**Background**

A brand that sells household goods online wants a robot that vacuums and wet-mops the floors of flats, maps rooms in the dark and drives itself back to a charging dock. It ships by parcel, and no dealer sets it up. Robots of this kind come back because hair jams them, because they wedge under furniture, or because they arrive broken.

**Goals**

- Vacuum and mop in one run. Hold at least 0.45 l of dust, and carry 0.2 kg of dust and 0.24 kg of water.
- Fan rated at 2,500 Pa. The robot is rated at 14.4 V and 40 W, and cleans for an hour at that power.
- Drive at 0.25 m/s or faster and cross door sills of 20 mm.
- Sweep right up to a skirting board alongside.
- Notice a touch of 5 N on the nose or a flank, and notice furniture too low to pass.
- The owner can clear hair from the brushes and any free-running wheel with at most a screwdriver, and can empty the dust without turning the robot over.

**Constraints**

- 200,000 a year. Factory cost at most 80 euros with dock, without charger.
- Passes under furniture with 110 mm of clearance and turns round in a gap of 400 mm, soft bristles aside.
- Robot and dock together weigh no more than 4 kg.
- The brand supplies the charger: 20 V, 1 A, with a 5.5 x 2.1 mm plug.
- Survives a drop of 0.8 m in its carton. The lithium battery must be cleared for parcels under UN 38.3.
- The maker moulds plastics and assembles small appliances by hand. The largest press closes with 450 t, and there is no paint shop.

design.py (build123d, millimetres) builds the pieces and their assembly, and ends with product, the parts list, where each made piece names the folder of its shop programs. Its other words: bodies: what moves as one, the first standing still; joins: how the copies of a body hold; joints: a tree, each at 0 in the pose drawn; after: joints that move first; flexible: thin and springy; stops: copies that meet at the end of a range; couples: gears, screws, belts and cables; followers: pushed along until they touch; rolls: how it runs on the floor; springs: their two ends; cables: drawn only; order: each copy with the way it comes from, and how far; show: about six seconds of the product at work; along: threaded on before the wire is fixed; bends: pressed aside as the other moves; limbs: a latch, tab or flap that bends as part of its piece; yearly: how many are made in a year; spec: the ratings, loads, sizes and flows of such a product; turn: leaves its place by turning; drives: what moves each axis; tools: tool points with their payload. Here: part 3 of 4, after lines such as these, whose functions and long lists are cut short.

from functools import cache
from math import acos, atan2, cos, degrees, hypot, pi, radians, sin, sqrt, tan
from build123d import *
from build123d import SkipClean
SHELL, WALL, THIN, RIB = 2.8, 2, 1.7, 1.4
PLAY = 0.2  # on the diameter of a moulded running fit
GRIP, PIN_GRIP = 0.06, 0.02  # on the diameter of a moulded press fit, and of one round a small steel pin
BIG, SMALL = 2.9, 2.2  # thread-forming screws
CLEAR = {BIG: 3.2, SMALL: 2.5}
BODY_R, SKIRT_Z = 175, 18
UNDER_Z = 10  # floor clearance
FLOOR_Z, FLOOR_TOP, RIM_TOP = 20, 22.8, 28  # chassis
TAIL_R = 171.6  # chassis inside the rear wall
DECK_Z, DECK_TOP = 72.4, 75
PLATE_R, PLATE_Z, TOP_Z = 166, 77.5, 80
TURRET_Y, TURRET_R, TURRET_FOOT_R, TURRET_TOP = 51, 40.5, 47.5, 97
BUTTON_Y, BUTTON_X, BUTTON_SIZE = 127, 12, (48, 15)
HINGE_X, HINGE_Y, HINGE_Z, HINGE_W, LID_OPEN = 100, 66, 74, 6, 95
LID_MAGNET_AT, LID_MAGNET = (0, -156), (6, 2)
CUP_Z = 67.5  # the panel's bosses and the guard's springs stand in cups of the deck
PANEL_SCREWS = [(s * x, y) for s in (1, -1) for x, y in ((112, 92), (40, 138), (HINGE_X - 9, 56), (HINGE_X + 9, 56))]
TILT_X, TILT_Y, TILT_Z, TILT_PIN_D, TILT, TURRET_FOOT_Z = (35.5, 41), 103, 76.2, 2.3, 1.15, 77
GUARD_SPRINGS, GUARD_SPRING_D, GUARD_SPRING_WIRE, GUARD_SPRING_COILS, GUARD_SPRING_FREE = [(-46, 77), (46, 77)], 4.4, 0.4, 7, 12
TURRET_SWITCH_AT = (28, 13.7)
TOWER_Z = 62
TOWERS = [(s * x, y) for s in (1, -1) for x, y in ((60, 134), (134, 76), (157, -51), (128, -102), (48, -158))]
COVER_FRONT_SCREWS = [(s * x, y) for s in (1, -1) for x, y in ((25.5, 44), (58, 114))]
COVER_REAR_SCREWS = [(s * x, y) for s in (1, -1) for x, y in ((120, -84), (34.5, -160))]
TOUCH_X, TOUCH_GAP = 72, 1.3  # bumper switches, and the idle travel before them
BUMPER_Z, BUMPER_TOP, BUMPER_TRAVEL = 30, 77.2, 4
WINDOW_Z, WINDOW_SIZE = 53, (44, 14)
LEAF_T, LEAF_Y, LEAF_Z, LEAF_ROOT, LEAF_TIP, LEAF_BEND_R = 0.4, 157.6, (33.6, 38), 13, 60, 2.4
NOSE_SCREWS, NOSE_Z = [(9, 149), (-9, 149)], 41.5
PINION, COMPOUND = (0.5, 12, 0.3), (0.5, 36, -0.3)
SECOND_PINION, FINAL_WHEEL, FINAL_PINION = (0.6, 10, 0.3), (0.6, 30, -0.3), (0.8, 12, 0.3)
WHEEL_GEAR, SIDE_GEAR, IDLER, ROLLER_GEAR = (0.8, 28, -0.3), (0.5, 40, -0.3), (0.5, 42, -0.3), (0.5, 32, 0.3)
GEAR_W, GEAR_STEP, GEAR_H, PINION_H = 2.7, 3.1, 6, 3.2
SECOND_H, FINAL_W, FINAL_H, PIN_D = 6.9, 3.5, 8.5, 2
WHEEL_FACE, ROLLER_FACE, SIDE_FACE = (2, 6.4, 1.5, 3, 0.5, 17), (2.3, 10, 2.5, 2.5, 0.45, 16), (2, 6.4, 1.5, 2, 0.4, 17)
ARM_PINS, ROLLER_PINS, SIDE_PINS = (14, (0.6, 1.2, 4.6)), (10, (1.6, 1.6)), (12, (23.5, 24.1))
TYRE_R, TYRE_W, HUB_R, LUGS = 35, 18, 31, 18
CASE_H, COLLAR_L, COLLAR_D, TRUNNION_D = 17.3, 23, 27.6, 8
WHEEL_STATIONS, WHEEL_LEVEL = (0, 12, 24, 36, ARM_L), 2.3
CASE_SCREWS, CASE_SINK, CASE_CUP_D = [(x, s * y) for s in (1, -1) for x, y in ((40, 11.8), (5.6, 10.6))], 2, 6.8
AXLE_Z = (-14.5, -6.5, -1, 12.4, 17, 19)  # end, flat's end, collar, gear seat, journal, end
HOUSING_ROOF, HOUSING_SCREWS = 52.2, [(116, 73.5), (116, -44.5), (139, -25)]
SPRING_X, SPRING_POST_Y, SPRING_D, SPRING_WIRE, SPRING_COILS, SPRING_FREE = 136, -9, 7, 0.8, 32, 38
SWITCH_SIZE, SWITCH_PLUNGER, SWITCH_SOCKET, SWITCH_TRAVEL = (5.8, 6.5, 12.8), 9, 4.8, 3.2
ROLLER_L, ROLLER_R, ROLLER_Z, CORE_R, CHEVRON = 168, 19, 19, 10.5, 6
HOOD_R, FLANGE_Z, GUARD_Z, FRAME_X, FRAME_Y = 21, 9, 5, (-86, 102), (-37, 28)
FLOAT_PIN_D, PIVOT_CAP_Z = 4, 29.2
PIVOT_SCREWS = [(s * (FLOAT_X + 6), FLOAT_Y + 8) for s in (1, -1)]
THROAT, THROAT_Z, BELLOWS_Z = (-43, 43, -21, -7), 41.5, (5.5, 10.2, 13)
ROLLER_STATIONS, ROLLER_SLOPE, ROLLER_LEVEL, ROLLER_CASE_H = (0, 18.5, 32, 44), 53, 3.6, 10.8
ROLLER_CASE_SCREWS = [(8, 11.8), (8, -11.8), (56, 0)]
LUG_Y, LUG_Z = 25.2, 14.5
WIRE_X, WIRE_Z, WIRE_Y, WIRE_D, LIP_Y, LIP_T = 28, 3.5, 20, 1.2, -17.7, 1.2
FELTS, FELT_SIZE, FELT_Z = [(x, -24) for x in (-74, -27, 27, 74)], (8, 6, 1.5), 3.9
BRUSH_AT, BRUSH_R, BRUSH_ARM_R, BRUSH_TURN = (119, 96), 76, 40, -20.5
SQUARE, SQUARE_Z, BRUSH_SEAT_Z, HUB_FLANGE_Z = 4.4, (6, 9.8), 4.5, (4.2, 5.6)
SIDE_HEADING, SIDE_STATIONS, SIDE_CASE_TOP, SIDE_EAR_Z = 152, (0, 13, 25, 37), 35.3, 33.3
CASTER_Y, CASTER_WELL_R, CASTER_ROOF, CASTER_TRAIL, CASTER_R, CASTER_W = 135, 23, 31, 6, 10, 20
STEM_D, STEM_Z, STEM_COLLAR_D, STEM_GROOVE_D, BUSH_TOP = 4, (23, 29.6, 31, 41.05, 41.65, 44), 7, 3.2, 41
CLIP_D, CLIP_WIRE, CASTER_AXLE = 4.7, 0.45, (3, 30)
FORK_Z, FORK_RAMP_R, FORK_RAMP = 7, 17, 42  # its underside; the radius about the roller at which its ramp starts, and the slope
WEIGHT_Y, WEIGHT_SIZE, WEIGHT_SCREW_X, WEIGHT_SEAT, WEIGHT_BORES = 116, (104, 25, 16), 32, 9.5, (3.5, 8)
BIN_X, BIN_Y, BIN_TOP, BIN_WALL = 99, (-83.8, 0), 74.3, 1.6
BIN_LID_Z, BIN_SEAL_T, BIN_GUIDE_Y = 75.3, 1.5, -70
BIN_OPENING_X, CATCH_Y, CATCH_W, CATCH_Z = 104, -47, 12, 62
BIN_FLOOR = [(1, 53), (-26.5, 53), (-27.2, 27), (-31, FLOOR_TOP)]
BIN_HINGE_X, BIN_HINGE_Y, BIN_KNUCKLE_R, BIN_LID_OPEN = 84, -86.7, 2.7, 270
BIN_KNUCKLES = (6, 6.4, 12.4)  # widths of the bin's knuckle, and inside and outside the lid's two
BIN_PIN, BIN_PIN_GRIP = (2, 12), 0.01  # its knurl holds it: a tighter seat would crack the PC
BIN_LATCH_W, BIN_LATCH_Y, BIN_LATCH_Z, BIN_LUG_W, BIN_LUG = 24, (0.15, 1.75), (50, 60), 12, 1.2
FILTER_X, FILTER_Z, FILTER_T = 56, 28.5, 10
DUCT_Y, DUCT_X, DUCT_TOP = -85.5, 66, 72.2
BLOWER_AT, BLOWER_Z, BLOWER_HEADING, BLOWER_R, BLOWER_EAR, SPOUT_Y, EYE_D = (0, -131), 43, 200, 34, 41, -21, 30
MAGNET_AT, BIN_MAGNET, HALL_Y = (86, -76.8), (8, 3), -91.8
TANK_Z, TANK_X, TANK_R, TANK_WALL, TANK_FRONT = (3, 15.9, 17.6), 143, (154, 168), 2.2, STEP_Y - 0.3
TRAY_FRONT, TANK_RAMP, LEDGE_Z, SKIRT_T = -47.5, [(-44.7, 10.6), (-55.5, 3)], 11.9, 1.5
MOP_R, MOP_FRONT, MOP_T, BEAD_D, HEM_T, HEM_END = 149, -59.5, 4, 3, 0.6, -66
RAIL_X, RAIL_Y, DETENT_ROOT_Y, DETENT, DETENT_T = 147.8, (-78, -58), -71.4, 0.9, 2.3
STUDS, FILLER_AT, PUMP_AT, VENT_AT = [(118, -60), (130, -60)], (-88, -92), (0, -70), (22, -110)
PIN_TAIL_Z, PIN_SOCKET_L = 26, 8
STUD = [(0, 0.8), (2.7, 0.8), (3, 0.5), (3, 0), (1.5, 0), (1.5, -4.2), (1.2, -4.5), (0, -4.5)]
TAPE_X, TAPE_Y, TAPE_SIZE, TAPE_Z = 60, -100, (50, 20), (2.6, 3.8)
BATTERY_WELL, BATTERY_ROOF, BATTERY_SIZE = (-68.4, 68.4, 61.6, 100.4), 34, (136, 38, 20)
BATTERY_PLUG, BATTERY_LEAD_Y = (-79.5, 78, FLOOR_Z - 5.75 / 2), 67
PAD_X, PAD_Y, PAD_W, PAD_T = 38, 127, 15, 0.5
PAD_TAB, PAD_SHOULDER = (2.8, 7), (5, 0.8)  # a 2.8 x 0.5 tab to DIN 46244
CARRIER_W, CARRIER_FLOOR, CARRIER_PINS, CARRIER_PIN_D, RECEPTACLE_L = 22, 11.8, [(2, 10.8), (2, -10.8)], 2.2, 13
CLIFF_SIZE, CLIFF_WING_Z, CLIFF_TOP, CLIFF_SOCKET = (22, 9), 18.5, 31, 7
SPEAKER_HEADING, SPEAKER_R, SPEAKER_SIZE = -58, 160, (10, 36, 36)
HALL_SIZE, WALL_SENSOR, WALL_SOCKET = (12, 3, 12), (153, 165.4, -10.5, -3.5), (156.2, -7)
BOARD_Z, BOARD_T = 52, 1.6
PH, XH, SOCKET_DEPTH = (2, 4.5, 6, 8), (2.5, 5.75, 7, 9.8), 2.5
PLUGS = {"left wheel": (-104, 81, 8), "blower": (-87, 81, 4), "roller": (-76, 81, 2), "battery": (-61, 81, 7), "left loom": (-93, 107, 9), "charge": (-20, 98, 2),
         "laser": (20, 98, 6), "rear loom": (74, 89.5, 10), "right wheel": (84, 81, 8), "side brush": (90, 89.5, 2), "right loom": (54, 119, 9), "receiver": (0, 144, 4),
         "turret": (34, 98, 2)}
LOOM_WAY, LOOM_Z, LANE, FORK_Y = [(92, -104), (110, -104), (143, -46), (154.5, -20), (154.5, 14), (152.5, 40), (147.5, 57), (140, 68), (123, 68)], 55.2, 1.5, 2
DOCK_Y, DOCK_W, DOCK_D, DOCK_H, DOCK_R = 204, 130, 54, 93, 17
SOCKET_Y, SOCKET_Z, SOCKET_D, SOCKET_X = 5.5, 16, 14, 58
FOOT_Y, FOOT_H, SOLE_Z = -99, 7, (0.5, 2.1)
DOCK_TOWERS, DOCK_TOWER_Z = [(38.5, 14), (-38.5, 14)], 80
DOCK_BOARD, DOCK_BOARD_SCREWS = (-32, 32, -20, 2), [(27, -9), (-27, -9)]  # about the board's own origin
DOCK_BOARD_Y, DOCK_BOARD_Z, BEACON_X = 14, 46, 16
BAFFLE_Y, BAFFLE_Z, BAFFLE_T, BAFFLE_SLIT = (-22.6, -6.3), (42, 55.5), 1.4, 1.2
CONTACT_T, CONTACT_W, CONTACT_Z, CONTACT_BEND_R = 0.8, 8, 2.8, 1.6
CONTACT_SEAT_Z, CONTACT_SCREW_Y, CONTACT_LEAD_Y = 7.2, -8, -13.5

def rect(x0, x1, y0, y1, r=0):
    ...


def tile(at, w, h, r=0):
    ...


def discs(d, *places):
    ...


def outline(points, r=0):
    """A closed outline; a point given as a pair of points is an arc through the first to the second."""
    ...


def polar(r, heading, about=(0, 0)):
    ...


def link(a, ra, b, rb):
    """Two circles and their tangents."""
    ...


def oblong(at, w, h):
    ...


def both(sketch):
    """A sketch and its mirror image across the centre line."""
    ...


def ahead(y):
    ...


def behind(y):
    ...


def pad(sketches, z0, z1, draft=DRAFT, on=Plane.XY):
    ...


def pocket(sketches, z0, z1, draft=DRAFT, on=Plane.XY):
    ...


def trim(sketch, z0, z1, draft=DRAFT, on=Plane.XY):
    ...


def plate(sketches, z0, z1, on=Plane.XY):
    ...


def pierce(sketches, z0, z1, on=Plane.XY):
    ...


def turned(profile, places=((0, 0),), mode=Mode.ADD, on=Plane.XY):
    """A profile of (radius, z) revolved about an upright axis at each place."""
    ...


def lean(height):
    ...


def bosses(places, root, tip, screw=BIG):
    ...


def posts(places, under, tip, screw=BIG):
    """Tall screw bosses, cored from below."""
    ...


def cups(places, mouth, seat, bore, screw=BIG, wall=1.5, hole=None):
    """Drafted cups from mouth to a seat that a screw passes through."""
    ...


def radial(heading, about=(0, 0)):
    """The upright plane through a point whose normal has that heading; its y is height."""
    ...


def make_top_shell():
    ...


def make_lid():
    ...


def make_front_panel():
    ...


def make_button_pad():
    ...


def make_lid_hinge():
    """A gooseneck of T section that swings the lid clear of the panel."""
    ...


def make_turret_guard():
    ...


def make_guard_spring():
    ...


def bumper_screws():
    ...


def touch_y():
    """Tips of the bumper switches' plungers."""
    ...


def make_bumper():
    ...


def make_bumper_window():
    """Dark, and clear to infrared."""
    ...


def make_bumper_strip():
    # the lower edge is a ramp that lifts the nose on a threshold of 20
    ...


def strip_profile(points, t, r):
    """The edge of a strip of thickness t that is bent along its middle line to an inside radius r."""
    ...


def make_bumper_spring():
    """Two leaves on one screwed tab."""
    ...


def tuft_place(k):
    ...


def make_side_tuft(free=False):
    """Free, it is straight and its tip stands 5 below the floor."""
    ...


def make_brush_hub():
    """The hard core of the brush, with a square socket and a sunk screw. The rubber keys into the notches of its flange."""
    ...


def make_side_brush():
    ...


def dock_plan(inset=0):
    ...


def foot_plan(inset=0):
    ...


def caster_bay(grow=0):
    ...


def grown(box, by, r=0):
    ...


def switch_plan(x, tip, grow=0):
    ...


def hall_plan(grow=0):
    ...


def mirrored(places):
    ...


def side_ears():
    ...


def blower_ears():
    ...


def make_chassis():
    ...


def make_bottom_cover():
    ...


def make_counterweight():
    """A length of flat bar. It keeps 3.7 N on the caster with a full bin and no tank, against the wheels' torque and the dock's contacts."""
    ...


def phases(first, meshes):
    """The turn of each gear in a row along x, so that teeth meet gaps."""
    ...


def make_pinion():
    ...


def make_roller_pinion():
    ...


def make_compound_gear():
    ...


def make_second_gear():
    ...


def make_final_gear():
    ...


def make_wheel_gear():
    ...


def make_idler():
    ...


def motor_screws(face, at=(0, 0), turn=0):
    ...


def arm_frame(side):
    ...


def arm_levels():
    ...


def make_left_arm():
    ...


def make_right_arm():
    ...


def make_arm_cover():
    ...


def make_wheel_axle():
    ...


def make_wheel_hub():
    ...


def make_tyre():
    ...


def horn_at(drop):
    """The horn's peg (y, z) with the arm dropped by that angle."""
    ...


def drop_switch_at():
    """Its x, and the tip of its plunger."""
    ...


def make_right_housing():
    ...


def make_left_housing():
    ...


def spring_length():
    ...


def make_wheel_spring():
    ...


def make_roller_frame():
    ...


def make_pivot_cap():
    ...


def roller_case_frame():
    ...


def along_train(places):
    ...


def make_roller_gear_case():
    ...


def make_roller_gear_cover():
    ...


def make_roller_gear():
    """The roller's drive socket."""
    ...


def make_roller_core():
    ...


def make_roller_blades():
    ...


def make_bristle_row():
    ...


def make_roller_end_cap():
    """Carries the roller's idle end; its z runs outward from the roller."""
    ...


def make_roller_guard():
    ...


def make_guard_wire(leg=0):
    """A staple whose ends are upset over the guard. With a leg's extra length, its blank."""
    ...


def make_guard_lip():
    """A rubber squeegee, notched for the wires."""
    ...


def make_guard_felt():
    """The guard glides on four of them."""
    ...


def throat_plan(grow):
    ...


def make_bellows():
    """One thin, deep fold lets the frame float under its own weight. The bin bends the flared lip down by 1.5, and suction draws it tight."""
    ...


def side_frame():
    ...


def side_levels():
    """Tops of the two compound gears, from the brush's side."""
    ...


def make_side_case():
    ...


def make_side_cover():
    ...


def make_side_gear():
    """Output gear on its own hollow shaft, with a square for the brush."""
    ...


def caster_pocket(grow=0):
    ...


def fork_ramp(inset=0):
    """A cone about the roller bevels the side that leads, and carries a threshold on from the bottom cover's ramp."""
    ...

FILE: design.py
def make_caster_fork():
    z, top = FORK_Z, STEM_Z[0]
    with BuildPart() as hollow:
        turned([(0, z + THIN), (15, z + THIN), ((17.1, 10), (18.3, 13.3)), (19.9, top), (0, top)])
        fork_ramp(THIN)
        pocket(caster_pocket(THIN), z, top + 1)
        pocket(tile((0, -CASTER_TRAIL), 44, 5.6), z, CASTER_R + 2.8)
    with BuildPart() as fork:
        turned([(0, z), (15.5, z), ((18.4, 8.8), (20, 13)), (21.6, top), (0, top)])
        fork_ramp()
        add(hollow.part, mode=Mode.SUBTRACT)
        pocket(caster_pocket(), z, 2 * CASTER_R + 1)
        # the axle snaps into two open seats, so that the roller pulls out for cleaning
        d, length = CASTER_AXLE
        mouth = outline([(-d / 2, z), (d / 2, z), (d / 2 - 0.2, CASTER_R - 1), (d / 2 - 0.2, CASTER_R), (0.2 - d / 2, CASTER_R), (0.2 - d / 2, CASTER_R - 1)])
        pierce(Pos(-CASTER_TRAIL, 0) * (mouth + discs(d, (0, CASTER_R))), -length / 2 - 0.15, length / 2 + 0.15, Plane.YZ)
        pad(discs(8.2), top, STEM_Z[1])
        pierce(discs(STEM_D - GRIP), top, STEM_Z[1])
    return fork.part


def make_caster_roller():
    w = CASTER_W / 2
    with BuildPart() as roller:
        turned([(1.6, 0), (1.72, -w - 0.3), (3.2, -w - 0.3), (3.35, -1), (7.15, -1), (7.3, -w), (8.6, -w), ((CASTER_R, 0), (8.6, w)), (7.3, w), (7.15, 1), (3.35, 1), (3.2, w + 0.3), (1.72, w + 0.3)])
    return roller.part


def make_caster_stem():
    """Its lower shank is knurled for the fork."""
    z0, collar, shank, groove, neck, top = STEM_Z
    r = STEM_D / 2
    with BuildPart() as stem:
        turned([(0, z0 + 0.5), (r - 0.3, z0 + 0.5), (r, z0 + 0.8), (r, collar), (STEM_COLLAR_D / 2, collar), (STEM_COLLAR_D / 2, shank), (r, shank), (r, groove), (STEM_GROOVE_D / 2, groove),
                (STEM_GROOVE_D / 2, neck), (r, neck), (r, top - 0.3), (r - 0.3, top), (0, top)])
    return stem.part


# ---------------------------------------------------------------- bin, ducts and seals
def bin_body(inset):
    (y0, z0), (y1, z1), (y2, z2), (y3, z3) = BIN_FLOOR
    step = [(y0, z0 + inset), (y1 - inset, z1 + inset), (y2 - inset, z2 + inset / 2), (y3 - inset / 2, z3 + inset), (y3 - inset / 2, 0), (y0, 0)]
    with BuildPart() as solid:
        pad(rect(inset - BIN_X, BIN_X - inset, BIN_Y[0] + inset, BIN_Y[1] - inset, 6 - inset), BIN_TOP, FLOOR_TOP + inset)
        pierce(outline(step), -BIN_X - 1, BIN_X + 1, Plane.YZ)
    return solid.part


def filter_y():
    """Its rear face, against the bin's wall."""
    return BIN_Y[0] + BIN_WALL + lean(BIN_TOP - FLOOR_TOP)


def make_bin():
    floor, front = FLOOR_TOP + BIN_WALL, filter_y() + FILTER_T
    with BuildPart() as dustbin:
        add(bin_body(0))
        add(bin_body(BIN_WALL), mode=Mode.SUBTRACT)
        pierce(throat_plan(-0.5), BIN_FLOOR[0][1] - 1, BIN_FLOOR[0][1] + 3)
        # window and guides for the filter
        pocket(rect(-FILTER_X, FILTER_X, BIN_Y[0] - 3, BIN_Y[0] + 4), BIN_TOP, FILTER_Z)
        pad([*both(rect(FILTER_X + 2.6, FILTER_X + 4.6, BIN_Y[0] + 1, front + 2)), *both(rect(FILTER_X - 2, FILTER_X + 4, front + 0.05, front + 2))], floor, BIN_TOP - 6)
        # knuckles of the lid's hinges, a ramp that ends in the lug for its latch, and the seat of the magnet
        r, lug = BIN_KNUCKLE_R - 0.2, BIN_LATCH_Z[1] + 0.1
        knuckle = discs(2 * r, (BIN_HINGE_Y, BIN_TOP)) + rect(BIN_HINGE_Y, BIN_Y[0] + 0.5, BIN_TOP - r, BIN_TOP) - discs(BIN_PIN[0] - BIN_PIN_GRIP, (BIN_HINGE_Y, BIN_TOP))
        for x in (BIN_HINGE_X, -BIN_HINGE_X):
            plate(knuckle, x - BIN_KNUCKLES[0] / 2, x + BIN_KNUCKLES[0] / 2, Plane.YZ)
        with BuildPart(mode=Mode.PRIVATE) as ramp:
            plate(outline([(-0.8, lug), (BIN_LUG, lug), (BIN_LUG, lug + 1), (BIN_Y[1], BIN_TOP), (-0.8, BIN_TOP)]), -BIN_LUG_W, BIN_LUG_W, Plane.YZ)
            trim(tile((0, 0), BIN_LUG_W, 10), lug, BIN_TOP)
        add(ramp.part)
        plate(discs(BIN_MAGNET[0] + 3.2, MAGNET_AT), floor, floor + BIN_MAGNET[1])
        pierce(discs(BIN_MAGNET[0] + 0.15, MAGNET_AT), floor, floor + BIN_MAGNET[1])
        # ribs behind the chassis' guides hold its foot against the gasket
        pad(both(rect(BIN_X - 1.5, BIN_X + 3.3, BIN_GUIDE_Y - 2.2, BIN_GUIDE_Y + 0.5)), BIN_TOP, FLOOR_TOP)
    return dustbin.part


def bin_latch_window():
    return rect(-BIN_LUG_W / 2 - 0.5, BIN_LUG_W / 2 + 0.5, -0.3, BIN_LATCH_Y[1] + 2)

def make_bin_lid():
    """It hinges at the rear and folds right back. One loop latches it in front: a finger lifts the loop's end, which stands out below the bin's step."""
    under, top, out, (tip, bar) = BIN_LID_Z, BIN_LID_Z + THIN, BIN_OPENING_X, BIN_LATCH_Z
    axis, (_, inner, outer) = (BIN_HINGE_Y, BIN_TOP), BIN_KNUCKLES
    # a catch slopes both ways: it holds the bin under the top shell's apron, and lets go to a pull
    catch = [(out - 2, under), (out - 0.5, under), (out - 0.35, CATCH_Z + 0.5), (out + 0.9, CATCH_Z - 1), (out + 0.9, CATCH_Z - 1.5), (out - 0.7, CATCH_Z - 5), (out - 1.7, CATCH_Z - 5)]
    with BuildPart() as catches:
        plate(both(outline(catch)), -CATCH_Y - CATCH_W, -CATCH_Y + CATCH_W, Plane.XZ)
        trim(tile((0, CATCH_Y), 300, CATCH_W), under, CATCH_Z - 6)
    with BuildPart() as lid:
        plate([rect(1.2 - out, out - 1.2, *BIN_Y, 4), tile((0, CATCH_Y), 2 * out - 1, CATCH_W), rect(-BIN_LATCH_W / 2, BIN_LATCH_W / 2, -1, BIN_LATCH_Y[1])], under, top)
        add(catches.part)
        # two finger wells beside a grip, and a rib that keeps the front edge on its seal
        pad([tile((0, y), 56, 15, 6) for y in (-37, -58)], under, under - 7, 3)
        pocket([tile((0, y), 53, 12, 4.5) for y in (-37, -58)], top, under - 5.4, 3)
        pad(tile((0, -5.6), 2 * BIN_X - 12, RIB), under, under - 6)
        # latch
        pad(rect(-BIN_LATCH_W / 2, BIN_LATCH_W / 2, *BIN_LATCH_Y), under, tip)
        pocket(bin_latch_window(), top, bar)
        # knuckles
        knuckle = discs(2 * BIN_KNUCKLE_R, axis) + rect(BIN_HINGE_Y, BIN_Y[0] + 1, under, top) + rect(BIN_HINGE_Y, BIN_HINGE_Y + BIN_KNUCKLE_R, BIN_TOP, under) - discs(BIN_PIN[0] + PLAY, axis)
        for x in (BIN_HINGE_X, -BIN_HINGE_X):
            for s in (1, -1):
                plate(knuckle, x + s * inner / 2, x + s * outer / 2, Plane.YZ)
    return lid.part


def make_bin_seal():
    """Foam under the lid, squeezed by a third on the bin's rim and the filter's frame."""
    rim = (-BIN_X, BIN_X, *BIN_Y)
    with BuildPart() as seal:
        plate(grown(rim, 0, 6) - grown(rim, -4, 2), 0, BIN_SEAL_T)
    return seal.part


def make_bin_flap():
    """Suction lifts it; it falls shut to keep the dust in."""
    with BuildPart() as flap:
        plate(rect(THROAT[0] - 2, THROAT[1] + 2, -HOOD_R - 2, -2.2, 2), 0, 0.5)
    return flap.part


def make_filter():
    """Pleats in a frame whose nose lies flush with the bin's rear wall."""
    y0, z0, x = filter_y(), FLOOR_TOP + BIN_WALL, FILTER_X - 3
    folds = [(-x + 2 * x * k / 40, y0 + 1 + (FILTER_T - 2.6) * (k % 2)) for k in range(41)]
    with BuildPart() as cartridge:
        plate(rect(-FILTER_X - 2.4, FILTER_X + 2.4, y0, y0 + FILTER_T), z0, BIN_TOP)
        plate(outline([(y0, FILTER_Z), (BIN_Y[0] + lean(BIN_TOP - FILTER_Z), FILTER_Z), (BIN_Y[0], BIN_TOP), (y0, BIN_TOP)]), 0.55 - FILTER_X, FILTER_X - 0.55, Plane.YZ)
        pierce(rect(-x, x, -100, -60), FILTER_Z + 3, BIN_TOP - 6)
        plate(outline([*folds, *((u, v + 0.8) for u, v in folds[::-1])]), FILTER_Z + 3, BIN_TOP - 6)
    return cartridge.part


def duct_window():
    return rect(4 - FILTER_X, FILTER_X - 4, FILTER_Z + 3, BIN_TOP - 6.5, 2)


def make_filter_gasket():
    with BuildPart() as gasket:
        plate(rect(2 - DUCT_X, DUCT_X - 2, FLOOR_TOP + 2.6, DUCT_TOP - 0.3, 2) - duct_window(), 0, 3)
    return gasket.part


def chamber_plan(inset):
    return rect(inset - 58, 58 - inset, FLOOR_TOP + inset, DUCT_TOP - 1 - inset, 5 - inset)


def make_duct_frame():
    """Welded on the inlet duct, it backs the whole of the gasket."""
    with BuildPart() as frame:
        plate(rect(-DUCT_X, DUCT_X, FLOOR_TOP, DUCT_TOP) - duct_window(), -DUCT_Y, WALL - DUCT_Y, Plane.XZ)
        plate(chamber_plan(THIN + 0.1) - chamber_plan(THIN + 1.2), WALL - DUCT_Y, WALL + 1.2 - DUCT_Y, Plane.XZ)
    return frame.part


def inlet_body(inset):
    """A chamber behind the filter, and a tunnel under the blower."""
    with BuildPart() as solid:
        pad(chamber_plan(inset), WALL - DUCT_Y, 96.4 - inset, on=Plane.XZ)
        pad(rect(inset - 29, 29 - inset, FLOOR_TOP + inset + 0.3, 40 - inset, 4 - inset), WALL - DUCT_Y, 157 - inset, on=Plane.XZ)
    return solid.part


def make_inlet_duct():
    with BuildPart() as duct:
        add(inlet_body(0))
        add(inlet_body(THIN), mode=Mode.SUBTRACT)
        pierce(discs(EYE_D, BLOWER_AT), 35, 42)
    return duct.part


def make_blower_gasket():
    with BuildPart() as gasket:
        plate(discs(48) - discs(EYE_D), 0, 5)
    return gasket.part


# The blower's own x runs along its spout.
def blower_frame():
    return Pos(*BLOWER_AT, BLOWER_Z) * Rot(0, 0, BLOWER_HEADING)


def spout_plan(grow=0):
    return tile((SPOUT_Y, 9.5), 24 + 2 * grow, 17 + 2 * grow, 2 + grow)


def diffuser(inset):
    with BuildPart() as solid:
        pad(spout_plan(1.6 - inset), 38, 33.5, on=Plane.YZ)
        loft([Plane.YZ.offset(38) * spout_plan(1.6 - inset), Plane.YZ.offset(114) * tile((SPOUT_Y - 2, 4.5), 52 - 2 * inset, 38 - 2 * inset, 3.6 - inset)])
    return solid.part


def body_axis():
    """The body's centre as the blower sees it."""
    return polar(-BLOWER_AT[1], 90 - BLOWER_HEADING)


def make_outlet_duct():
    with BuildPart() as duct:
        add(diffuser(0))
        add(diffuser(1.61), mode=Mode.SUBTRACT)
        trim(discs(2 * TAIL_R, body_axis()), -20, 30, 0)
    return duct.part


def make_exhaust_foam():
    with BuildPart() as foam:
        plate(tile((0, 0), 35, 25, 2), 0, 6)
    return foam.part


def make_blower_housing():
    with BuildPart() as volute:
        turned([(0, 0), (BLOWER_R - 3, 0), (BLOWER_R, 3), (BLOWER_R, 16), (BLOWER_R - 3, 19), (17, 19), (17, 23.5), (0, 23.5)])
        plate(spout_plan(), 0, 38, Plane.YZ)
        plate([link((s * BLOWER_EAR, 0), 4.5, (s * 30, 0), 5) for s in (1, -1)], 8, 10)
        turned([(0, 0), (14, 0), (14, THIN), (BLOWER_R - 4, THIN), (BLOWER_R - THIN, 4), (BLOWER_R - THIN, 15), (BLOWER_R - 4, 19 - THIN), (1.55, 19 - THIN), (1.55, 23), (0, 23)], mode=Mode.SUBTRACT)
        pierce(spout_plan(-1.5), 0, 38, Plane.YZ)
        pierce(discs(CLEAR[BIG], (BLOWER_EAR, 0), (-BLOWER_EAR, 0)), 8, 10)
        # motor plate with the driver and its socket
        plate(outline([(-20, -10), (-4, -18), (20, -10), (20, 10), (-4, 18), (-20, 10)], 3), 23.5, 24.5)
        plate([rect(12, 20, -5, 5), discs(8)], 24.5, 28)
    return volute.part


def make_impeller():
    blade = outline([(12, -0.5), ((20, 3.5), (24.5, 11)), (23.7, 11.5), ((19.5, 4.3), (12, 0.5))])
    with BuildPart() as impeller:
        turned([(0, 9), (3, 9.5), (8, 15), (27.5, 15), (27.5, 16.2), (4, 16.2), (4, 17.2), (1.5, 17.2), (1.5, 22.9), (0, 22.9)])
        turned([(13.5, 2.2), (14.7, 2.2), (16, 5), (27.5, 7), (27.5, 8.2), (15, 6.2)])
        plate([Rot(0, 0, 40 * k) * blade for k in range(9)], 7.2, 15)
    return impeller.part


# ---------------------------------------------------------------- water tank and mop
def tank_body(inset):
    z0, z1, _ = TANK_Z
    r0, r1 = TANK_R
    floor = z0 + min(inset, THIN)  # thinner than the walls
    with BuildPart() as solid:
        turned([(0, floor), (r0 - inset * 0.4, floor), (r1 - inset, z1 - 1.5 + inset * 0.4), (r1 - inset, z1), (0, z1)])
        trim(rect(inset - TANK_X, TANK_X - inset, -200, TRAY_FRONT - inset, 5 - inset), z1, z0)
        pierce(under_ramp(inset), -TANK_X - 1, TANK_X + 1, Plane.YZ)
    return solid.part


def under_ramp(inset):
    (y0, z0), (y1, z1) = TANK_RAMP
    slope = atan2(z0 - z1, y0 - y1)
    return Pos(y1, z1) * Rot(0, 0, degrees(slope)) * rect(-10, 30, -20, inset)


def tank_plan(inset=0, front=TRAY_FRONT):
    return discs(2 * (TANK_R[1] - inset)) & rect(inset - TANK_X, TANK_X - inset, -200, front - inset, 5 - inset)


def groove_plan(y0, y1):
    return rect(5 - TANK_X, TANK_X - 5, y0, y1)


def tape_places():
    return [(s * TAPE_X, TAPE_Y) for s in (1, -1)]


def make_tank_tray():
    z0, z1, _ = TANK_Z
    floor = z0 + THIN
    with BuildPart() as tray:
        add(tank_body(0))
        plate(groove_plan(TRAY_FRONT - 1, TANK_RAMP[0][0]), z0 + 4, LEDGE_Z)
        pierce(under_ramp(0), -TANK_X, TANK_X, Plane.YZ)
        add(tank_body(TANK_WALL), mode=Mode.SUBTRACT)
        # baffles that carry the top
        pad([rect(x - 0.7, x + 0.7, -128, -86) for x in (-45, 0, 45)], floor, z1)
        # the floor is thicker above the sunk tapes
        plate([tile(at, TAPE_SIZE[0] + 3, TAPE_SIZE[1] + 3, 2) for at in tape_places()], floor, z0 + TANK_WALL)
        # the pump is sealed to the floor; its outlet opens into a channel above the pad
        plate(tile(PUMP_AT, 30.4, 16.4), floor, floor + 1.5)
        pierce([tile(PUMP_AT, 28 + PLAY, 14 + PLAY), tile((PUMP_AT[0], PUMP_AT[1] - 8), 6, 4)], floor, floor + 1.5)
        pierce(discs(3.5 + PLAY, PUMP_AT), z0, floor)
        pierce(oblong(PUMP_AT, 200, 2.5), z0, z0 + 0.6)
        pierce([tile(at, TAPE_SIZE[0] + 0.4, TAPE_SIZE[1] + 0.4, 1) for at in tape_places()], z0, TAPE_Z[1])
    return tray.part


def make_tank_top():
    _, z1, z2 = TANK_Z
    x, y = RAIL_X - 0.2, RAIL_Y[1]
    scoop = (FILLER_AT[0], FILLER_AT[1] + 13)
    with BuildPart() as top:
        plate([tank_plan(0, TANK_FRONT), rect(-x, x, RAIL_Y[0] - 2, TANK_FRONT - 6)], z1, z2)
        pad(groove_plan(TANK_FRONT - SKIRT_T, TANK_FRONT), z1, LEDGE_Z - 0.7)
        plate(tank_plan(TANK_WALL + 0.15) - tank_plan(TANK_WALL + 1.35), z1, z1 - 0.7)
        # the flanges end in detents that spring out ahead of the rails, and let go to a pull
        pierce(both(rect(TANK_X + 0.2, x - DETENT_T, DETENT_ROOT_Y, TANK_FRONT)), z1, z2)
        plate(both(outline([(x - 0.5, y - 0.2), (x, y - 0.2), (RAIL_X + DETENT, y + 0.75), (RAIL_X + DETENT, y + 1.6), (x - 0.5, y + 7.5)])), z1, z2)
        # sunk filler with a scoop for the thumbnail, and the vent under its patch
        plate(discs(28, FILLER_AT) + discs(15.6, scoop), z1, z1 - 1.8)
        pierce(discs(24.4, FILLER_AT) + discs(12, scoop), z1 - 0.2, z2)
        pierce(discs(10.4, VENT_AT), z2 - 0.4, z2)
        # wells in which the studs and their leads are potted, and a ramp that lifts the spring pins
        pad(discs(8.8, *STUDS), z1, z1 - 4.8)
        pocket(discs(5.6, *STUDS), z1 - 4.8, z1 - 0.6)
        pierce(discs(6.2, *STUDS), z2 - 0.8, z2)
        pierce(outline([(TANK_FRONT, z2 - 1.2), (TANK_FRONT, z2), (TANK_FRONT - 4, z2)]), STUDS[0][0] - 4, STUDS[1][0] + 4, Plane.YZ)
        pierce([discs(14, FILLER_AT), discs(3.1, *STUDS), discs(3, VENT_AT)], z1 - 1.8, z2)
    return top.part


def make_tank_plug():
    with BuildPart() as plug:
        turned([(0, 0), (0, 1.8), (11.8, 1.8), (11.8, 0), (7.4, 0), (7.4, -1.7), (7.8, -2.1), (7.8, -2.5), (6.4, -4.4), (5.2, -4.4), (5.2, 0)])
    return plug.part


def make_tank_stud():
    with BuildPart() as stud:
        turned(STUD)
    return stud.part


def make_mop_pad():
    """The tank squeezes its pile by a quarter against the floor. A notch at the rear is for peeling it off."""
    with BuildPart() as mop:
        with BuildSketch():
            add((discs(2 * MOP_R) & behind(MOP_FRONT)) - discs(30, (0, -MOP_R - 2)))
            fillet(vertices(), 3)
        extrude(amount=MOP_T)
    return mop.part


def make_mop_hem():
    """A beaded tape, sewn round the pad's leading edge. Its bead slides into the tank's groove from the side."""
    (y0, z0), (y1, z1) = TANK_RAMP
    slope, slot = (z0 - z1) / (y0 - y1), (y0 + TANK_FRONT - SKIRT_T) / 2
    bead, clear = ((TRAY_FRONT + TANK_FRONT - SKIRT_T) / 2, LEDGE_Z + BEAD_D / 2 + 0.05), 0.5
    line = [(bead[0], bead[1] + 0.4), (slot, bead[1] - 0.9), (slot, z0 + (slot - y0) * slope - clear), (y1 - (z1 - clear - HEM_T / 2) / slope, HEM_T / 2), (HEM_END, HEM_T / 2)]
    with BuildPart() as hem:
        plate(strip_profile(line, HEM_T, HEM_T) + discs(BEAD_D, bead), 10 - TANK_X, TANK_X - 10, Plane.YZ)
    return hem.part


# ---------------------------------------------------------------- inside of the dock
def contact_line():
    """The middle of a dock contact's strip, (y, z) from its screwed end to its nose."""
    low, high, y = CONTACT_Z + CONTACT_T / 2, UNDER_Z - PAD_T - CONTACT_T / 2, PAD_Y - DOCK_Y
    run, seat, step = high - low, CONTACT_SEAT_Z + CONTACT_T / 2, CONTACT_LEAD_Y - 4
    return [(CONTACT_SCREW_Y + 4, seat), (step, seat), (step - seat + low, low), (y + 3.5 + run, low), (y + 3.5, high), (y - 3.5, high), (y - 3.5 - run, low)]


def make_dock_contact():
    with BuildPart() as contact:
        plate(strip_profile(contact_line(), CONTACT_T, CONTACT_BEND_R), -CONTACT_W / 2, CONTACT_W / 2, Plane.YZ)
        pierce([discs(CLEAR[SMALL], (0, CONTACT_SCREW_Y)), discs(1.6, (0, CONTACT_LEAD_Y))], CONTACT_SEAT_Z, CONTACT_SEAT_Z + CONTACT_T)
    return contact.part


def dock_board_screws():
    return [(x, y + DOCK_BOARD_Y) for x, y in DOCK_BOARD_SCREWS]


def make_dock_sole():
    z0, z1 = SOLE_Z
    with BuildPart() as sole:
        plate(foot_plan(), z0, z1)
        # the caster runs on the floor in a bay that is wider than the contacts allow it to stray
        pierce(caster_bay(-5.4), z0, z1)
        plate((dock_plan(3.7) - dock_plan(4.9)) & ahead(-5), z1, z1 + 2.5)
        cups(DOCK_TOWERS, z0, DOCK_TOWER_Z - WALL, 7.4)
        posts(dock_board_screws(), z0, DOCK_BOARD_Z)
        # a boss for each contact
        bosses(mirrored([(PAD_X, CONTACT_SCREW_Y)]), z1, CONTACT_SEAT_Z, SMALL)
        pierce(discs(1.6, *mirrored([(PAD_X, CONTACT_SCREW_Y)])), z0, z1)
        pierce([tile(at, 40.4, 6.4) for at in dock_feet()], z0, z0 + 0.5)
    return sole.part


def dock_feet():
    return [(0, 19), (0, -33)]


def make_dock_foot():
    with BuildPart() as foot:
        plate(tile((0, 0), 40, 6, 1), 0, 1)
    return foot.part


def make_dock_board():
    with BuildPart() as board:
        plate(rect(*DOCK_BOARD, 1.5), 0, BOARD_T)
        pierce(discs(3.2, *DOCK_BOARD_SCREWS), 0, BOARD_T)
    return board.part


def make_dock_baffle():
    """Two slits narrow the middle beacon to 5 degrees. The front wall ends before each outer beacon, which so shines only to its own side."""
    (y0, y1), (z0, top), t, x = BAFFLE_Y, BAFFLE_Z, BAFFLE_T, BAFFLE_SLIT / 2
    walls = rect(x, BEACON_X, y0, y0 + t) + rect(BEACON_X / 2 - t, BEACON_X / 2, y0, y1) + rect(x, BEACON_X / 2, y1 - t, y1)
    with BuildPart() as baffle:
        plate(rect(DOCK_BOARD[0], DOCK_BOARD[1], y0, dock_board_screws()[0][1] + 5, 3), top - t, top)
        pad(both(walls), top - t, z0)
        cups(dock_board_screws(), top, DOCK_BOARD_Z + BOARD_T + WALL, 6, wall=1)
    return baffle.part


# ---------------------------------------------------------------- bought units and standard parts
def can_motor(face, d, length):
    """Its face is z = 0, its shaft points to +z."""
    shaft, boss, boss_h, thread, _, _ = face
    r = shaft / 2 + 0.03
    turned([(r, boss_h), (boss / 2, boss_h), (boss / 2, 0), (d / 2 - 0.8, 0), (d / 2, -0.8), (d / 2, -length), (4, -length), (4, -length - 1), (r, -length - 1)])
    pierce(discs(thread, *motor_screws(face)), 0, -3.5)


def motor_shaft(face, length, tip):
    """It runs through the can, so that the press for the pinion bears on its rear end."""
    r = face[0] / 2 * 1.006
    turned([(0, tip), (r - 0.2, tip), (r, tip - 0.2), (r, -length - 1.05), (1.6, -length - 1.05), (1.6, -length - 1.6), (0, -length - 1.6)])


def make_wheel_motor():
    with BuildPart() as motor:
        can_motor(WHEEL_FACE, 24.4, 30.8)
        # encoder board with a socket on each side
        plate(discs(24) - discs(8), -30.8, -32)
        plate([tile((0, s * 10), 11, 4) & discs(24) for s in (1, -1)], -32, -37)
    return motor.part


def make_wheel_rotor():
    with BuildPart() as rotor:
        motor_shaft(WHEEL_FACE, 30.8, WHEEL_LEVEL + PINION_H)
        plate(discs(14), -32.4, -35)
    return rotor.part


def make_roller_motor():
    with BuildPart() as motor:
        can_motor(ROLLER_FACE, 27.7, 38)
    return motor.part


def make_roller_rotor():
    with BuildPart() as rotor:
        motor_shaft(ROLLER_FACE, 38, ROLLER_LEVEL + PINION_H)
    return rotor.part


def make_side_motor():
    with BuildPart() as motor:
        can_motor(SIDE_FACE, 32, 19.5)
    return motor.part


def make_side_rotor():
    with BuildPart() as rotor:
        motor_shaft(SIDE_FACE, 19.5, THIN + 0.4 + PINION_H)
    return rotor.part


def lead_socket(at, poles, mouth, inward=-1, on=Plane.XY):
    """A unit's keyed socket of 1.25 pitch, for its own branch of a loom."""
    pierce([tile(at, 1.25 * poles + 1.4, 1.8), tile((at[0], at[1] + 0.9), 1.2, 0.7)], mouth, mouth + inward * SOCKET_DEPTH, on)


def make_switch():
    """A detector switch, upright; its plunger's tip is y = 0."""
    with BuildPart() as switch:
        plate(switch_plan(0, 0), 0, SWITCH_SIZE[2])
        pierce(discs(2.5, (0, SWITCH_PLUNGER)), SWITCH_TRAVEL, 2 * SWITCH_TRAVEL + 2.5, Plane.XZ)
        lead_socket((0, SWITCH_SOCKET), 2, SWITCH_TRAVEL + SWITCH_SIZE[1], on=Plane.XZ)
    return switch.part


def make_switch_plunger():
    with BuildPart() as plunger:
        turned([(0, 0), (0.8, 0), (1.2, 0.4), (1.2, SWITCH_TRAVEL + 2.5), (0, SWITCH_TRAVEL + 2.5)], [(0, SWITCH_PLUNGER)], on=Plane.XZ)
    return plunger.part


def make_cliff_sensor():
    w, d = CLIFF_SIZE
    with BuildPart() as sensor:
        plate(tile((0, 0), w, d, 2), 15.5, CLIFF_TOP)
        lead_socket((CLIFF_SOCKET, 0), 4, CLIFF_TOP)
        plate(tile((0, 0), w + 4, d - 4), CLIFF_WING_Z, FLOOR_Z)
        pierce([tile((s * 5.2, 0), 8.6, 6, 1.5) for s in (1, -1)], 15.5, 16.3)
    return sensor.part


def make_wall_sensor():
    with BuildPart() as sensor:
        plate(rect(*WALL_SENSOR), FLOOR_TOP, RIM_TOP - 0.3)
        lead_socket(WALL_SOCKET, 3, RIM_TOP - 0.3)
    return sensor.part


def make_hall_sensor():
    with BuildPart() as sensor:
        plate(hall_plan(), FLOOR_TOP, FLOOR_TOP + HALL_SIZE[2])
        lead_socket((MAGNET_AT[0], HALL_Y), 3, FLOOR_TOP + HALL_SIZE[2])
    return sensor.part


def make_receiver():
    z = NOSE_Z + LEAF_T
    with BuildPart() as receiver:
        plate(rect(-14, 14, 145.5, 156, 2), z, z + 1.5)
        plate(rect(-16, 16, 154, 160.5, 2), z, WINDOW_Z + 6)
        pierce(discs(CLEAR[SMALL], *NOSE_SCREWS), z, z + 1.5)
        pierce(discs(7, (-7, WINDOW_Z), (7, WINDOW_Z)), 159, 161, radial(90))
        lead_socket((0, 157), 4, WINDOW_Z + 6)
    return receiver.part


def make_speaker():
    d, w, h = SPEAKER_SIZE
    with BuildPart() as speaker:
        plate(tile((0, 0), d, w), 0, h)
        turned([(0, d / 2 - 2), (5, d / 2 - 2.6), (14, d / 2), (0, d / 2)], [(0, h / 2 + 2)], Mode.SUBTRACT, Plane.YZ)
        lead_socket((0, LOOM_Z - FLOOR_TOP), 2, -d / 2, 1, Plane.YZ)
    return speaker.part


def make_battery():
    length, width, height = BATTERY_SIZE
    with BuildPart() as pack:
        plate(rect(-width / 2, width / 2, 0, height, 8), -length / 2, length / 2, Plane.YZ)
    return pack.part


def make_pump():
    with BuildPart() as pump:
        plate(tile((0, 0), 28, 14), 0, 9.5)
        plate(discs(3.5), 0, -1.1)
        pierce(discs(2), -1.1, 3)
        pierce(discs(2, (0, 1.4)), 0, 7, Plane.XZ)
    return pump.part


def make_spring_pin():
    """Chassis and cover trap its flange."""
    with BuildPart() as pin:
        turned([(0, TANK_Z[2]), (0.7, TANK_Z[2]), (1.2, SKIRT_Z + 0.2), (1.2, SKIRT_Z + 1), (2, SKIRT_Z + 1), (2, FLOOR_Z + 0.1), (3.2, FLOOR_Z + 0.1), (3.2, FLOOR_Z + 0.8), (2, FLOOR_Z + 0.8),
                (2, PIN_TAIL_Z), (0.6, PIN_TAIL_Z), (0.6, PIN_TAIL_Z + 2.8), (0, PIN_TAIL_Z + 2.8)])
    return pin.part


def make_pin_socket():
    """A crimped socket contact in its sleeve, for the tail of a spring pin."""
    with BuildPart() as socket:
        turned([(0.59, 0), (1.5, 0), (1.5, PIN_SOCKET_L), (0, PIN_SOCKET_L), (0, 3), (0.59, 3)])
    return socket.part


def make_receptacle():
    """An insulated receptacle for a 2.8 x 0.5 tab."""
    with BuildPart() as receptacle:
        plate(tile((0, 0), 3, 5.4, 0.8), 0, RECEPTACLE_L)
        pierce(tile((0, 0), PAD_T - 0.02, PAD_TAB[0]), 0, PAD_TAB[1] + 0.5)
    return receptacle.part


def make_hook_tape():
    with BuildPart() as tape:
        plate(tile((0, 0), *TAPE_SIZE, 1), 0, TAPE_Z[1] - TAPE_Z[0])
    return tape.part


def make_plug(poles=2, series=PH):
    """A keyed JST plug in its socket."""
    pitch, width, socket, top = series
    with BuildPart() as plug:
        plate(tile((0, 0), pitch * (poles + 1) - 0.1, width), 0, socket)
        plate(tile((0, 0), pitch * poles + 0.6, width - 1.3), socket, top)
        pierce(tile((0, width / 2 - 0.25), pitch * poles - 2.6, 0.6), 2.5, socket)
    return plug.part


def make_button():
    """A 6 x 6 x 9.5 tactile switch."""
    with BuildPart() as button:
        plate(tile((0, 0), 6, 6), 0, 3.6)
        plate(discs(3.4), 3.6, 9.5)
    return button.part


def pan_screw(d, length, head, height, point):
    with BuildPart() as screw:
        turned([(0, -length), (d * (0.1 if point > d / 2 else 0.38), -length), (d / 2, point - length), (d / 2, 0), (head / 2, 0), (head / 2, height * 0.55), (head * 0.32, height), (0, height)])
        pierce([tile((0, 0), head * 0.5, d * 0.2), tile((0, 0), d * 0.2, head * 0.5)], height * 0.4, height)
    return screw.part


def tapping(d, length):
    return pan_screw(d, length, 1.9 * d, 0.83 * d, 0.8 * d)


def dowel(d, length):
    with BuildPart() as pin:
        Cylinder(d / 2, length, align=(Align.CENTER, Align.CENTER, Align.MIN))
        chamfer(pin.edges().filter_by(GeomType.CIRCLE), d / 10)
    return pin.part


def ring(bore, outside, width):
    with BuildPart() as part:
        plate(discs(outside) - discs(bore) if bore else discs(outside), 0, width)
    return part.part


def bearing(bore, outside, width):
    """Inner and outer ring."""
    split = bore + 0.32 * (outside - bore)
    return ring(bore, split, width), ring(split + 0.1, outside, width)


def make_clip():
    """A split ring of round wire. The bush's lead-ins close it into the stem's groove, so that the caster pushes in and pulls out by hand."""
    with BuildPart() as clip:
        Torus((CLIP_D - CLIP_WIRE) / 2, CLIP_WIRE / 2)
        pierce(rect(0, CLIP_D, -1.1, 1.1), -1, 1)
    return clip.part


def make_jack():
    with BuildPart() as jack:
        turned([(0, -13), (3.25, -13), (3.25, -8), (4, -8), (4, 0), (5, 0), (5, 2), (2.85, 2), (2.85, -7), (1, -7), (1, 0), (0, 0)])
    return jack.part


def make_jack_nut():
    with BuildPart() as nut:
        with BuildSketch():
            RegularPolygon(6.5, 6, major_radius=False)
            Circle(4, mode=Mode.SUBTRACT)
        extrude(amount=4)
    return nut.part


# ---------------------------------------------------------------- places
SIDES = (-1, 1)
FLIP, ACROSS = Rot(180, 0, 0), Plane.YZ.location
DOCK, ROLLER, CASTER = Pos(0, DOCK_Y), Pos(0, 0, ROLLER_Z), Pos(0, CASTER_Y)
WHEEL_MESHES = [(PINION, COMPOUND), (PINION, COMPOUND), (SECOND_PINION, FINAL_WHEEL), (FINAL_PINION, WHEEL_GEAR)]
ROLLER_MESHES = [(ROLLER_GEAR, IDLER), (IDLER, PINION), (COMPOUND, PINION)]
SIDE_MESHES = [(SIDE_GEAR, PINION), (COMPOUND, PINION), (COMPOUND, PINION)]


def down(places, z, frame=Location()):
    return [frame * Pos(*at, z) for at in places]


def up(places, z, frame=Location()):
    return [place * FLIP for place in down(places, z, frame)]


def on_arm(side, k, z=0):
    """Station k of a wheel's gears, counted from the motor."""
    return arm_frame(side) * Pos(WHEEL_STATIONS[k], 0, z) * Rot(0, 0, phases(0, WHEEL_MESHES)[k])


def roller_train():
    return roller_case_frame() * Rot(0, 0, 180 - ROLLER_SLOPE)


def on_roller(k, z=0):
    """Station k of the roller's gears, counted from the roller."""
    return roller_train() * Pos(ROLLER_STATIONS[k], 0, z) * Rot(0, 0, phases(ROLLER_SLOPE - 180, ROLLER_MESHES)[k])


def on_side(k, z=0):
    """Station k of the side brush's gears, counted from the brush."""
    return side_frame() * Pos(SIDE_STATIONS[k], 0, z) * Rot(0, 0, phases(BRUSH_TURN - SIDE_HEADING, SIDE_MESHES)[k])


def drop_switch(side):
    x, tip = drop_switch_at()
    return Pos(side * x, tip, HOUSING_ROOF)


def switch_places():
    upright = Pos(*TURRET_SWITCH_AT, TURRET_FOOT_Z) * Rot(0, 0, -90) * Rot(90, 0, 0) * Pos(0, 0, -SWITCH_PLUNGER)
    return [*(Pos(s * TOUCH_X, touch_y(), FLOOR_TOP) for s in SIDES), *map(drop_switch, SIDES), upright]


def hinge_frame(side):
    return Plane(origin=(side * HINGE_X, HINGE_Y, HINGE_Z), x_dir=(0, -1, 0), z_dir=(-1, 0, 0)).location


def pad_frame(side):
    return Pos(side * PAD_X, PAD_Y) * Rot(0, 0, 90 - 90 * side)


def plug_places(poles):
    return [Pos(x, y, BOARD_Z + BOARD_T) for x, y, count in PLUGS.values() if count == poles]


def spring_ends(side):
    y, z = SPRING_POST_Y, horn_at(0)[1]
    return [side * SPRING_X, y, z], [side * SPRING_X, y + spring_length(), z]


if __name__ == "__main__":
    screw, long_screw = tapping(BIG, 9.5), tapping(BIG, 13)
    small_screw, short_screw = tapping(SMALL, 9.5), tapping(SMALL, 6.5)
    wheel_motor_screw, roller_motor_screw, motor_screw = pan_screw(3, 4, 5.6, 2.4, 0.36), pan_screw(2.5, 4, 5, 2.1, 0.3), pan_screw(2, 4, 4, 1.6, 0.24)
    wheel_screw = pan_screw(3, 8, 5.6, 2.4, 0.36)
    wheel_bearing, drive_bearing, idle_bearing = bearing(6, 13, 5), bearing(10, 19, 5), bearing(8, 16, 5)
    pinion, compound = make_pinion(), make_compound_gear()
    turret, idle_end = Pos(0, TURRET_Y), Pos(ROLLER_L / 2, 0, ROLLER_Z) * ACROSS
    side_top, tank_floor = SIDE_CASE_TOP + THIN, TANK_Z[0] + THIN
    socket, weight = DOCK * Pos(SOCKET_X, SOCKET_Y, SOCKET_Z) * ACROSS, Pos(0, WEIGHT_Y, CASTER_ROOF + WALL)

    def each(piece, *places):
        return [place * piece for place in places]

    def pair(piece, place):
        return each(piece, *map(place, SIDES))

    assembly = Compound(children=[
        # body
        Location() * make_chassis(),  # Chassis-1
        Location() * make_top_shell(),  # Top shell-1
        Location() * make_bottom_cover(),  # Bottom cover-1
        Location() * make_front_panel(),  # Front panel-1
        Pos(0, BUTTON_Y) * make_button_pad(),  # Button pad-1
        turret * make_turret_guard(),  # Turret guard-1
        *each(make_guard_spring(), *down(GUARD_SPRINGS, CUP_Z)),  # Guard spring
        Location() * make_lid(),  # Lid-1
        *pair(make_lid_hinge(), hinge_frame),  # Lid hinge
        *pair(dowel(3, 16), lambda s: hinge_frame(s) * Pos(0, 0, -8)),  # Hinge pin
        *each(ring(0, *LID_MAGNET), *(Pos(*LID_MAGNET_AT, z - LID_MAGNET[1]) for z in (PLATE_Z, DECK_TOP))),  # Lid magnet
        *each(screw, *up(TOWERS, TOWER_Z - WALL)),  # Tower screw
        *each(screw, *up(COVER_FRONT_SCREWS, FLOOR_Z - WALL), *up(COVER_REAR_SCREWS, FLOOR_Z + 1)),  # Cover screw
        *each(small_screw, *up(PANEL_SCREWS, CUP_Z - WALL)),  # Panel screw
        # bumper
        Location() * make_bumper(),  # Bumper-1
        Location() * make_bumper_window(),  # Bumper window-1
        Location() * make_bumper_strip(),  # Bumper strip-1
        *each(small_screw, *up(bumper_screws(), BUMPER_Z - WALL)),  # Bumper screw
        Location() * make_bumper_spring(),  # Bumper spring-1

        *each(small_screw, *down(NOSE_SCREWS, NOSE_Z + LEAF_T + 1.5)),  # Nose screw
        # wheel modules, left and right
        arm_frame(-1) * make_left_arm(),  # Left arm-1
        arm_frame(1) * make_right_arm(),  # Right arm-1
        *pair(make_arm_cover(), arm_frame),  # Arm cover
        *each(small_screw, *(at for s in SIDES for at in down(CASE_SCREWS, CASE_H + THIN - CASE_SINK, arm_frame(s)))),  # Arm screw
        *each(dowel(PIN_D, ARM_PINS[0]), *(on_arm(s, k + 1, z) for s in SIDES for k, z in enumerate(ARM_PINS[1]))),  # Arm pin
        *pair(make_wheel_motor(), arm_frame),  # Wheel motor
        *pair(make_wheel_rotor(), arm_frame),  # Wheel rotor
        *each(wheel_motor_screw, *(at for s in SIDES for at in down(motor_screws(WHEEL_FACE), THIN, arm_frame(s)))),  # Wheel motor screw
        *pair(pinion, lambda s: on_arm(s, 0, WHEEL_LEVEL)),  # Pinion
        *pair(compound, lambda s: on_arm(s, 1, arm_levels()[0])),  # Compound gear
        *pair(make_second_gear(), lambda s: on_arm(s, 2, arm_levels()[1])),  # Second gear
        *pair(make_final_gear(), lambda s: on_arm(s, 3, arm_levels()[2])),  # Final gear
        *pair(make_wheel_gear(), lambda s: on_arm(s, 4, AXLE_Z[3])),  # Wheel gear
        *pair(make_wheel_axle(), lambda s: on_arm(s, 4)),  # Wheel axle
        *pair(wheel_bearing[0], lambda s: on_arm(s, 4, -6)),  # Wheel bearing inner
        *pair(wheel_bearing[1], lambda s: on_arm(s, 4, -6)),  # Wheel bearing outer
        *pair(make_wheel_hub(), lambda s: on_arm(s, 4)),  # Wheel hub
        *pair(make_tyre(), lambda s: on_arm(s, 4)),  # Tyre
        *pair(wheel_screw, lambda s: on_arm(s, 4, 1.5 - TYRE_W) * FLIP),  # Wheel screw
        Location() * make_left_housing(),  # Left housing-1
        Location() * make_right_housing(),  # Right housing-1
        *each(screw, *down(mirrored(HOUSING_SCREWS), TYRE_R + WALL)),  # Housing screw
        *pair(make_wheel_spring(), lambda s: Pos(*spring_ends(s)[0]) * Rot(-90, 0, 0)),  # Wheel spring
        # roller module
        Location() * make_roller_frame(),  # Roller frame-1
        *each(make_pivot_cap(), *down(PIVOT_SCREWS, PIVOT_CAP_Z)),  # Pivot cap
        *each(short_screw, *down(PIVOT_SCREWS, PIVOT_CAP_Z + WALL)),  # Pivot screw
        roller_case_frame() * make_roller_gear_case(),  # Roller gear case-1
        roller_case_frame() * make_roller_gear_cover(),  # Roller gear cover-1
        *each(small_screw, *down(along_train(ROLLER_CASE_SCREWS), ROLLER_CASE_H + THIN, roller_case_frame())),  # Gear case screw
        *each(short_screw, *down([(s * LUG_Y, LUG_Z - ROLLER_Z) for s in SIDES], THIN, roller_case_frame())),  # Lug screw
        *each(dowel(PIN_D, ROLLER_PINS[0]), *(on_roller(k + 1, z) for k, z in enumerate(ROLLER_PINS[1]))),  # Roller pin
        roller_train() * Pos(ROLLER_STATIONS[3], 0) * make_roller_motor(),  # Roller motor-1
        on_roller(3) * make_roller_rotor(),  # Roller rotor-1
        *each(roller_motor_screw, *down(motor_screws(ROLLER_FACE, (ROLLER_STATIONS[3], 0)), THIN, roller_train())),  # Roller motor screw
        on_roller(3, ROLLER_LEVEL) * make_roller_pinion(),  # Roller pinion-1
        on_roller(2, ROLLER_LEVEL) * compound,  # Compound gear-3
        on_roller(1, ROLLER_LEVEL + GEAR_STEP - 0.1) * make_idler(),  # Idler-1
        on_roller(0) * make_roller_gear(),  # Roller gear-1
        on_roller(0) * drive_bearing[0],  # Drive bearing inner-1
        on_roller(0) * drive_bearing[1],  # Drive bearing outer-1
        ROLLER * make_roller_core(),  # Roller core-1
        ROLLER * make_roller_blades(),  # Roller blades-1
        *each(make_bristle_row(), ROLLER, ROLLER * FLIP),  # Bristle row
        idle_end * make_roller_end_cap(),  # Roller end cap-1
        idle_end * Pos(0, 0, -5) * idle_bearing[0],  # Idle bearing inner-1
        idle_end * Pos(0, 0, -5) * idle_bearing[1],  # Idle bearing outer-1
        Location() * make_roller_guard(),  # Roller guard-1
        *pair(make_guard_wire(), lambda s: Pos(s * WIRE_X, 0)),  # Guard wire
        Pos(0, LIP_Y + LIP_T / 2, 0.8) * Rot(90, 0, 0) * make_guard_lip(),  # Guard lip-1
        *each(make_guard_felt(), *down(FELTS, FELT_Z)),  # Guard felt
        Pos(0, 0, THROAT_Z) * make_bellows(),  # Bellows-1
        # side brush and its drive
        side_frame() * make_side_case(),  # Side gear case-1
        side_frame() * make_side_cover(),  # Side gear cover-1
        *each(long_screw, *down(side_ears(), side_top)),  # Side drive screw
        *each(dowel(PIN_D, SIDE_PINS[0]), *(on_side(k + 1, z) for k, z in enumerate(SIDE_PINS[1]))),  # Side pin
        side_frame() * Pos(SIDE_STATIONS[3], 0, side_top) * FLIP * make_side_motor(),  # Side motor-1
        on_side(3, side_top) * FLIP * make_side_rotor(),  # Side rotor-1
        *each(motor_screw, *up(motor_screws(SIDE_FACE, (SIDE_STATIONS[3], 0)), SIDE_CASE_TOP, side_frame())),  # Motor screw
        on_side(3, SIDE_CASE_TOP - 0.4) * FLIP * pinion,  # Pinion-3
        *each(compound, *(on_side(k + 1, z) * FLIP for k, z in enumerate(side_levels()))),  # Compound gear
        on_side(0) * make_side_gear(),  # Side gear-1
        on_side(0) * make_brush_hub(),  # Brush hub-1
        on_side(0) * make_side_brush(),  # Side brush-1
        *each(make_side_tuft(), *(on_side(0) * tuft_place(k) for k in range(3))),  # Side tuft
        on_side(0, BRUSH_SEAT_Z) * FLIP * short_screw,  # Brush screw-1
        # caster
        CASTER * make_caster_fork(),  # Caster fork-1
        CASTER * make_caster_stem(),  # Caster stem-1
        CASTER * Pos(0, 0, sum(STEM_Z[3:5]) / 2) * make_clip(),  # Caster clip-1
        CASTER * Pos(-CASTER_AXLE[1] / 2, -CASTER_TRAIL, CASTER_R) * ACROSS * dowel(*CASTER_AXLE),  # Caster axle-1
        CASTER * Pos(0, -CASTER_TRAIL, CASTER_R) * ACROSS * make_caster_roller(),  # Caster roller-1
        weight * make_counterweight(),  # Counterweight-1
        *each(tapping(BIG, 19), *down(mirrored([(WEIGHT_SCREW_X, 0)]), WEIGHT_SEAT, weight)),  # Weight screw
        # air path
        Location() * make_bin(),  # Bin-1
        Location() * make_bin_lid(),  # Bin lid-1
        *pair(dowel(*BIN_PIN), lambda s: Pos(s * BIN_HINGE_X - BIN_PIN[1] / 2, BIN_HINGE_Y, BIN_TOP) * ACROSS),  # Bin pin
        Pos(0, 0, BIN_LID_Z - BIN_SEAL_T) * make_bin_seal(),  # Bin seal-1
        Pos(0, 0, BIN_FLOOR[0][1] + BIN_WALL) * make_bin_flap(),  # Bin flap-1
        Location() * make_filter(),  # Filter-1
        Pos(*MAGNET_AT, FLOOR_TOP + BIN_WALL) * ring(0, *BIN_MAGNET),  # Bin magnet-1
        Pos(0, DUCT_Y + 3) * Rot(90, 0, 0) * make_filter_gasket(),  # Filter gasket-1
        Location() * make_duct_frame(),  # Duct frame-1
        Location() * make_inlet_duct(),  # Inlet duct-1
        Pos(*BLOWER_AT, BLOWER_Z - 3.6) * make_blower_gasket(),  # Blower gasket-1
        blower_frame() * make_blower_housing(),  # Blower-1
        blower_frame() * make_impeller(),  # Impeller-1
        *each(screw, *down(blower_ears(), BLOWER_Z + 10)),  # Blower screw
        blower_frame() * make_outlet_duct(),  # Outlet duct-1
        blower_frame() * Pos(66, SPOUT_Y - 0.8, 7.5) * ACROSS * make_exhaust_foam(),  # Exhaust foam-1
        # water tank and mop
        Location() * make_tank_tray(),  # Tank tray-1
        Location() * make_tank_top(),  # Tank top-1
        Pos(*FILLER_AT, TANK_Z[1] - 0.2) * make_tank_plug(),  # Tank plug-1
        Pos(*VENT_AT, TANK_Z[2] - 0.4) * ring(0, 10, 0.3),  # Vent patch-1
        *each(make_tank_stud(), *down(STUDS, TANK_Z[2] - 0.8)),  # Tank stud
        Pos(*PUMP_AT, tank_floor) * make_pump(),  # Pump-1
        *each(make_hook_tape(), *down(tape_places(), TAPE_Z[0])),  # Hook tape
        Location() * make_mop_pad(),  # Mop pad-1
        Location() * make_mop_hem(),  # Mop hem-1
        *each(make_spring_pin(), *down(STUDS, 0)),  # Spring pin
        *each(make_pin_socket(), *down(STUDS, PIN_TAIL_Z)),  # Pin socket
        # electrics
        Pos(0, sum(BATTERY_WELL[2:]) / 2, BATTERY_ROOF - BATTERY_SIZE[2]) * make_battery(),  # Battery-1
        Pos(*BATTERY_PLUG) * Rot(-90, 0, 0) * make_plug(7, XH),  # Battery plug-1
